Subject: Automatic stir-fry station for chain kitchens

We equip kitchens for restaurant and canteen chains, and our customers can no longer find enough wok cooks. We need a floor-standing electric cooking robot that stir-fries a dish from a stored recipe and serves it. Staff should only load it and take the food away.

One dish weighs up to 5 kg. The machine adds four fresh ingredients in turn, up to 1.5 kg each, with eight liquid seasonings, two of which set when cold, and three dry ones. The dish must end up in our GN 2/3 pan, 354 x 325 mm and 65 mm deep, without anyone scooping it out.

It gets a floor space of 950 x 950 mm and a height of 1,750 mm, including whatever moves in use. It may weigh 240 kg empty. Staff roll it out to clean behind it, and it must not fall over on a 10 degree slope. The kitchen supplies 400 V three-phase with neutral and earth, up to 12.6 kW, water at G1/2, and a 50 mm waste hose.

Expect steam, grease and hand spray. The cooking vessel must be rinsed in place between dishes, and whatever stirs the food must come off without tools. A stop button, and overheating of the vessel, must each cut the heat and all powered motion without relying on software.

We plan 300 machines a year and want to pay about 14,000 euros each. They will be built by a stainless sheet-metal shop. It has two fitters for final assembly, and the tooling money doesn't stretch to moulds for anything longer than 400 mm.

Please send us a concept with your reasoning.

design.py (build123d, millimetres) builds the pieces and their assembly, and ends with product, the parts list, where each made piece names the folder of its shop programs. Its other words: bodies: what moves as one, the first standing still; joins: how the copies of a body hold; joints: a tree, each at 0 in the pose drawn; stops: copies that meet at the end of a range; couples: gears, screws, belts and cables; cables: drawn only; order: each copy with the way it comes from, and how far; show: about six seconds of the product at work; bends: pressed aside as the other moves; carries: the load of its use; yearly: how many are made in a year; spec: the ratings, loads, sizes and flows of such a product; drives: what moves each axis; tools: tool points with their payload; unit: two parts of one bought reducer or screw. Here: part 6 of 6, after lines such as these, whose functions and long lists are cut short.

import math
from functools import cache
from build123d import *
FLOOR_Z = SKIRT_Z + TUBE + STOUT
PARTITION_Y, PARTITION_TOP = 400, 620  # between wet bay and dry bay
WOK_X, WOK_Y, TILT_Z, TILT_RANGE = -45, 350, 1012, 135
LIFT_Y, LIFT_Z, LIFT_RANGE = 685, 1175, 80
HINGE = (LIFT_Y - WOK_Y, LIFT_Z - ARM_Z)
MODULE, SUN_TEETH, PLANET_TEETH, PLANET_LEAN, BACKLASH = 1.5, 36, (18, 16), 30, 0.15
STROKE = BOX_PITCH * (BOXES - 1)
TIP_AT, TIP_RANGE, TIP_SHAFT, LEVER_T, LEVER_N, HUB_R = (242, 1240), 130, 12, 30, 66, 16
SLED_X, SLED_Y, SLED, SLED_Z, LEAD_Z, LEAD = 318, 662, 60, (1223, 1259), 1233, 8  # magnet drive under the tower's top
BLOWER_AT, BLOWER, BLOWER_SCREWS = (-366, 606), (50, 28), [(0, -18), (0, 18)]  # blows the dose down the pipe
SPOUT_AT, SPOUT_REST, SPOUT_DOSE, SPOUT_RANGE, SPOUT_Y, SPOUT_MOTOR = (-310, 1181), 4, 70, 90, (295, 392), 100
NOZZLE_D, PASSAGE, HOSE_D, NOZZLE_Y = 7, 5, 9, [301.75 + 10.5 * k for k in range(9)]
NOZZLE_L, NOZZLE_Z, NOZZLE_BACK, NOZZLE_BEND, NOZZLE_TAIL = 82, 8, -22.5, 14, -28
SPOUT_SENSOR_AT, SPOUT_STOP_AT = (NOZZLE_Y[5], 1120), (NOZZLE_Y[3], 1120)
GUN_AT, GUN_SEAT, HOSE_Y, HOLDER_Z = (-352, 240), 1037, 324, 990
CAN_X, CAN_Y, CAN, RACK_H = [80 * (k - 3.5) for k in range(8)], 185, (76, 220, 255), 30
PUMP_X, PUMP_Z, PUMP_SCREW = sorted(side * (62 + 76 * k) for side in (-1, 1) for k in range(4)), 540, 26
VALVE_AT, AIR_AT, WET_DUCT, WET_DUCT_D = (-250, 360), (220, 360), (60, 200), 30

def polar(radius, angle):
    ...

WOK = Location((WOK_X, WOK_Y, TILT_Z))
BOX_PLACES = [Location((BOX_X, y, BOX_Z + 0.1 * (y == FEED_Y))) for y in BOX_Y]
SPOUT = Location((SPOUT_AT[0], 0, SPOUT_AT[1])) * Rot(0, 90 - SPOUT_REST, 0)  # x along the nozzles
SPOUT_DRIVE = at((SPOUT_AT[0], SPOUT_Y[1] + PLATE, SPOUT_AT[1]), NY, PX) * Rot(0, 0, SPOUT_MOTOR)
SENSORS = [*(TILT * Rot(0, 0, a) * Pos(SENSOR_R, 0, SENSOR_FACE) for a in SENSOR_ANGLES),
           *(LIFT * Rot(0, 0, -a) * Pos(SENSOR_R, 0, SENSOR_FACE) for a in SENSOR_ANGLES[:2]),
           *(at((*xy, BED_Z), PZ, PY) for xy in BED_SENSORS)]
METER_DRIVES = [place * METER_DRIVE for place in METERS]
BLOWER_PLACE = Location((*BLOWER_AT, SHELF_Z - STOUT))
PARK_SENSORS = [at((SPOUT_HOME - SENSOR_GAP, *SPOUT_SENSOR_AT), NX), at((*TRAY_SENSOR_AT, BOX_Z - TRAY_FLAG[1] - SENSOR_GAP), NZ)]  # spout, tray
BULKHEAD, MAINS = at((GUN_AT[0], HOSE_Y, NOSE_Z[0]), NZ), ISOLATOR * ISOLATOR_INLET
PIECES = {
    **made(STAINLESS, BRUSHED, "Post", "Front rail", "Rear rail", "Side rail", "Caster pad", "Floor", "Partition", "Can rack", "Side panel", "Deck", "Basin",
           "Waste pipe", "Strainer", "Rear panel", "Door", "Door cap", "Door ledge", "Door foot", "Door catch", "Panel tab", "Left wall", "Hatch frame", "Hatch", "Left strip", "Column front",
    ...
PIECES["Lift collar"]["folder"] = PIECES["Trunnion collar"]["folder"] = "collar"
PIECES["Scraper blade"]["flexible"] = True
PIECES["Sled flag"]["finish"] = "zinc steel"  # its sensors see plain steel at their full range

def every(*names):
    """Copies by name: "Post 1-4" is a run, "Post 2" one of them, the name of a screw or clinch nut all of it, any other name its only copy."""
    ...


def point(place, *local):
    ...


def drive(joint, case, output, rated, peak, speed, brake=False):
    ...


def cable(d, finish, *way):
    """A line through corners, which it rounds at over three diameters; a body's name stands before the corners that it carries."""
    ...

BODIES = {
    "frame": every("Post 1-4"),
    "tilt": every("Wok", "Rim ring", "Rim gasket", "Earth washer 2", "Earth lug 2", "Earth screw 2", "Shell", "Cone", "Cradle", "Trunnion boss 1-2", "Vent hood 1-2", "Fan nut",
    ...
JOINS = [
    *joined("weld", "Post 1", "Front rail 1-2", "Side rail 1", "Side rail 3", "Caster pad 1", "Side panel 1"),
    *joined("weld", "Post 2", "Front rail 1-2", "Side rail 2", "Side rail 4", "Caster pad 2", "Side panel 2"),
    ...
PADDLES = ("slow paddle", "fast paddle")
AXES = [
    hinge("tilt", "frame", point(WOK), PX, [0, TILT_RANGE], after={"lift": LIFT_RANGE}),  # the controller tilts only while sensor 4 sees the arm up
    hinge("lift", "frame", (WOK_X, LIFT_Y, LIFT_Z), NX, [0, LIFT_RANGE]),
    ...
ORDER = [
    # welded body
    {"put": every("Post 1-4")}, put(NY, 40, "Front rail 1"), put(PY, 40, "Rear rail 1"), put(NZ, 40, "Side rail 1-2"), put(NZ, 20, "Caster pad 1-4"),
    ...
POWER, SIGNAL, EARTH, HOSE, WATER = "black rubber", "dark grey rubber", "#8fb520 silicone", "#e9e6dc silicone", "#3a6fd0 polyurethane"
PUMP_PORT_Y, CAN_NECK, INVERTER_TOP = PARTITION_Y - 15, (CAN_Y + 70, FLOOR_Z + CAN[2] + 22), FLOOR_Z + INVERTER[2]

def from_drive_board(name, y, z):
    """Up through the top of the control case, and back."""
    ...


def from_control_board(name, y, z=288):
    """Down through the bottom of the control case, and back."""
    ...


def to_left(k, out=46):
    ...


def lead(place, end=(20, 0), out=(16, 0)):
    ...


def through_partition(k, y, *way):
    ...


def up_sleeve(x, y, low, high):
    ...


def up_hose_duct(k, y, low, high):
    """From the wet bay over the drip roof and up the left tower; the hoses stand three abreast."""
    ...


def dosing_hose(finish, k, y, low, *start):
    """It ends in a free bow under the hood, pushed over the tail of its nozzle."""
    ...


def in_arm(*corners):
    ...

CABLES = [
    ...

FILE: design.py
    # left tower
    cable(9, SIGNAL, *from_control_board("junction box 1", 585, 274), (60, 585, 332), (-270, 585, 332), *up_sleeve(-7, -8, 390, 860), (-381, 596, 890), *to_left(11)),
    cable(7, POWER, *from_drive_board("junction box 1", 590, 572), (-270, 609, 572), *up_sleeve(6, -8, 580, 900), (-388, 612, 925), (-391, 530, 930), *to_left(10, 53)),
    cable(4, POWER, *from_drive_board("BLOWER", 620, 598), *up_sleeve(0, 3, 590, 1110), (-345, 654, 1200), (-345, 654, 1275), point(BLOWER_PLACE, *polar(BLOWER[0] / 2, 66), -15)),
    cable(3, SIGNAL, *lead(SENSORS[3]), (-275, 656, 1040), (-350, 656, 1040), (-376, 600, 1040), *to_left(9, 36)),
    cable(3, SIGNAL, *lead(SENSORS[4], (14, 8), (0, 80)), (-275, 656, 1060), (-350, 656, 1060), (-380, 600, 1050), *to_left(8, 36)),
    cable(3, SIGNAL, *to_left(7, 36)[::-1], (-384, 610, 1090), (-380, 662, 1178.5), (-300, 662, 1178.5), (-285, LIFT_Y, 1178.5), (-258, LIFT_Y, 1178.5),
          *in_arm((32.3, HINGE[0], 20.5), (32.3, HINGE[0] - 20, 51), (32.3, 270, 51), (32.3, 200, 62), (32.3, 43, 62), (32.3, 43, 36.5), (8, 43, 36.5))),
    cable(3, SIGNAL, point(PARK_SENSORS[0], 0, 0, 30), point(PARK_SENSORS[0], 0, 0, 39), (-342, 420, SPOUT_SENSOR_AT[1]), (-371, 420, 1100), *to_left(5, 36)),
    cable(4, POWER, *to_left(0, 36)[::-1], (-372, 397, 1100), (-372, 397, 1146), (-394, 400, 1152), point(SPOUT_DRIVE, 0, 86, -12.5), point(SPOUT_DRIVE, 0, 74, -12.5)),
    *(cable(4, POWER, *to_left(1 + k, 50)[::-1], (-385, 600 + 6 * k, 1110), (-350 + 5 * k, 660, 1190), (-350 + 5 * k, 662, 1274 + 6 * k),
            point(place, 5, 67, -23.6)) for k, place in enumerate(METER_DRIVES)),
    # wet bay
    *(cable(3, POWER, *from_drive_board(f"PUMP{k + 1}", 470 + 3 * k, 562 + 3 * k), (x, 470 + 3 * k, 562 + 3 * k),
            (x, 470 + 3 * k, PUMP_Z), (x, PARTITION_Y + 52, PUMP_Z)) for k, x in enumerate(PUMP_X)),
    cable(4, POWER, *through_partition(2, 520, *from_drive_board("VALVE", 520, 520)), (-170, 390, 206), (-212, VALVE_AT[1], 206)),
    cable(3, SIGNAL, *through_partition(3, 526, *from_control_board("flow meter", 526, 300), (120, 526, 350)), (-160, 390, 160), (-180, VALVE_AT[1], 160), (-202, VALVE_AT[1], 160)),
    cable(4, POWER, *through_partition(5, 532, *from_drive_board("AIR", 532, 520)), (140, 360, 175), (175, AIR_AT[1], 175)),
    *(cable(4, POWER, *through_partition(k, 500 + 5 * k, *from_drive_board(f"POT{k + 1}", 500 + 5 * k, 520)), (90, 325, 250), (x, 325, 250), (x, CAN_Y + CAN[1] / 2, 250))
      for k, x in enumerate(CAN_X[6:])),
    # Liquid, water and air stay in the wet bay, over the drip roof and in the left tower. The pumps draw back after each dose, so that no nozzle drips. Hose clips are left off
    *(cable(HOSE_D, HOSE, (x, *CAN_NECK), (x, CAN_NECK[0], 452), (pump_x, PUMP_PORT_Y, 468), (pump_x, PUMP_PORT_Y, PUMP_Z - 32)) for x, pump_x in zip(CAN_X, PUMP_X)),
    *(dosing_hose(HOSE, k, 250 + 10 * k, 610, (x, PUMP_PORT_Y, PUMP_Z + 32), (x, PUMP_PORT_Y, 610), (x, 250 + 10 * k, 610)) for k, x in enumerate(PUMP_X[::-1])),
    dosing_hose(WATER, 8, 340, 340, (-286, VALVE_AT[1], FLOOR_Z + 54), (-286, VALVE_AT[1], 250)),
    cable(HOSE_D, WATER, (-266, VALVE_AT[1], FLOOR_Z + 54), (-266, VALVE_AT[1], 270), *up_hose_duct(9, 360, 400, 770), (-374, 560, 860), (-374, 552, 930), (-368, 400, 928),
          (-360, HOSE_Y + 50, 985), (GUN_AT[0], HOSE_Y, 978), point(BULKHEAD, 0, 0, -12)),
    cable(5, HOSE, (220, AIR_AT[1], FLOOR_Z + 68), (220, AIR_AT[1], 340), (CAN_X[5], 330, 404), (CAN_X[5], CAN_NECK[0] + 23, 404)),
]

product = {
    "name": "Floor-standing stir-fry robot",
    "yearly": 300,
    "pieces": PIECES,
    "bodies": BODIES,
    "joins": JOINS,
    "joints": AXES,
    "stops": [{"joint": "lift", "at": 0, "between": every("Arm beam", "Lift stop screw")}, {"joint": "tip", "at": 0, "between": every("Lever", "Rest screw 1")},
              {"joint": "spout", "at": 0, "between": every("Nozzle 4", "Rest screw 2")},
              {"joint": "select", "at": 0, "between": every("Sled", "Buffer 2")}, {"joint": "select", "at": STROKE, "between": every("Sled", "Buffer 1")},
              {"joint": "window", "at": 0, "between": every("Window frame", "Window magnet")}],
    "couples": [{"follows": "stir motor", "drive": "stir", "between": every("Motor pulley", "Spindle pulley"), "belt": "Belt-1"},
                *({"follows": name, "drive": "stir", "ratio": SUN_TEETH / teeth, "between": every(gear, "Sun quill")}
                  for name, teeth, gear in zip(PADDLES, PLANET_TEETH, ("Slow planet", "Fast planet"))),
                {"follows": "lead screw", "drive": "select", "ratio": 360 / LEAD, "between": every("Lead screw", "Lead nut"), "unit": True},
                {"follows": "first box", "drive": "select", "ratio": 1, "between": every("Box 1", "Box tray")}],
    "bends": [every("Scraper blade", "Wok")],
    "drives": [drive("tilt", "Worm reducer 1", "Worm wheel 1", 80, 200, 40, True), drive("lift", "Worm reducer 2", "Worm wheel 2", 80, 200, 40, True),
               drive("stir", "Stir servo", "Stir output", 31, 50, 360),  # the driver's current limit spares the belt
               drive("select", "Stepper", "Lead screw", 25, 40, 150),  # the magnets let go before the stepper does
               drive("tip", "Tip motor", "Tip output", 8, 16, 60), drive("spout", "Spout motor", "Spout output", 2, 4, 60),
               *(drive(f"meter {k}", f"Meter motor {k}", f"Meter output {k}", 0.6, 1.5, 360) for k in (1, 2, 3))],
    "tools": [{"on": "Wok-1", "at": point(WOK, 0, 0, -100), "payload_kg": 5}, {"on": "Box-1", "at": point(BOX_PLACES[0], 60, 0, 50), "payload_kg": 1.5}],
    # Mains, 3 x 400 V, 19 A a phase, five cores of 4 mm2: gland, Isolator (outside), Breaker (25 A, 30 mA), Filter (32 A), Contactor, Inverter (12 kW),
    #   two litz leads through the idle trunnion to the coil. Earth goes to the Terminal block, and from there a lead each to the welded body, the wok's cradle and the rear panel.
    #   The three power supplies take a phase each through the Branch breaker (10 A); the Servo supply and the Motor supply lie behind the Contactor.
    # 48 V, 20 A, from the Servo supply: three Servo drivers (10 A, 30 A peak, CAN to the Control board). Driver 3 feeds the tilt servo and
    #   driver 2 the lift servo (5.5 A, 17 A peak), each with its brake output and encoder in one hybrid cable; driver 1 feeds the stir servo (10 A) through the lift shaft.
    # 24 V, 20 A, from the Motor supply to the Drive board: 16.8 A with every load and both fans on.
    #   H-bridges, each with its current limit: tip motor 1.3 A, eight pumps 5 A, and by the motor trunk of Junction box 1 the spout motor and three meter motors, 1.5 A.
    #   Low-side switches, each with a fuse: water valve 0.25 A, slurry air pump 0.5 A, two heated pots with their hoses 4.6 A, stepper 1.5 A, blower 1.3 A.
    #   Both fans stop with the drives: the coil fan takes 0.4 A by the link to the Control board, the Exhaust fan 0.25 A straight from the supply, by a fuse in its lead.
    # 24 V, 5 A, from the Control supply, 1.3 A in all: Control board, and from that Display (with Speaker), Safety relay, Limiter and the Contactor's coil.
    #   Junction box 2, trunk of 10 cores: sensors 1-3 (tilt), 6-7 (sled), the tip sensors and Park sensor 2 (tray). A box is tipped only while that sees its flag.
    #   Junction box 1, trunk of 16 cores: sensors 4-5 (lift), Index sensor, Park sensor 1 (spout), and the Hall encoders of the spout and meter motors.
    #   Cables of their own: the pan probe and coil fan, tip encoder, the stepper's step and direction, flow meter. The CAN bus runs on from Servo driver 1 to the Inverter.
    # The Contactor's coil lies in series with the Safety relay, the Limiter and a switch on the Control board: any of them cuts the heat and all drives, and the brakes close.
    #   Both contacts of the Stop switch go to the Safety relay, which closes again only by the Reset button. The Limiter reads the Limit probe on the wok, with no software.
    # Leads in the pot are of silicone in glass sleeving, and lie outside the mat. Each cable is drawn as one line for all its cores, without its plugs and ties
    "cables": CABLES,
    "order": ORDER,
    "show": [{"move": {"tip": TIP_RANGE}, "seconds": 0.9}, {"move": {"tip": 0, "spout": SPOUT_DOSE}, "seconds": 0.7},
             {"move": {"stir": 720, "select": STROKE, **{f"meter {k}": 720 for k in (1, 2, 3)}}, "seconds": 2, "steady": True},
             {"move": {"lift": LIFT_RANGE, "spout": 0}, "seconds": 1}, {"move": {"tilt": TILT_RANGE}, "seconds": 1.4}],
    "carries": [{"on": ["Wok-1"], "newtons": 230}],
    "spec": {"grams": 204000, "size": [None, None, 1525], "volts": 400, "watts": 12600,
             "hot": {"Wok-1": 300},
             "flows": [{"of": "water", "bar": 3, "in": point(SPOUT, NOZZLE_BACK, NOZZLE_Y[-1], NOZZLE_TAIL + 2), "out": point(SPOUT, NOZZLE_L - 2, NOZZLE_Y[-1], NOZZLE_Z), "bore": 4}]},
}
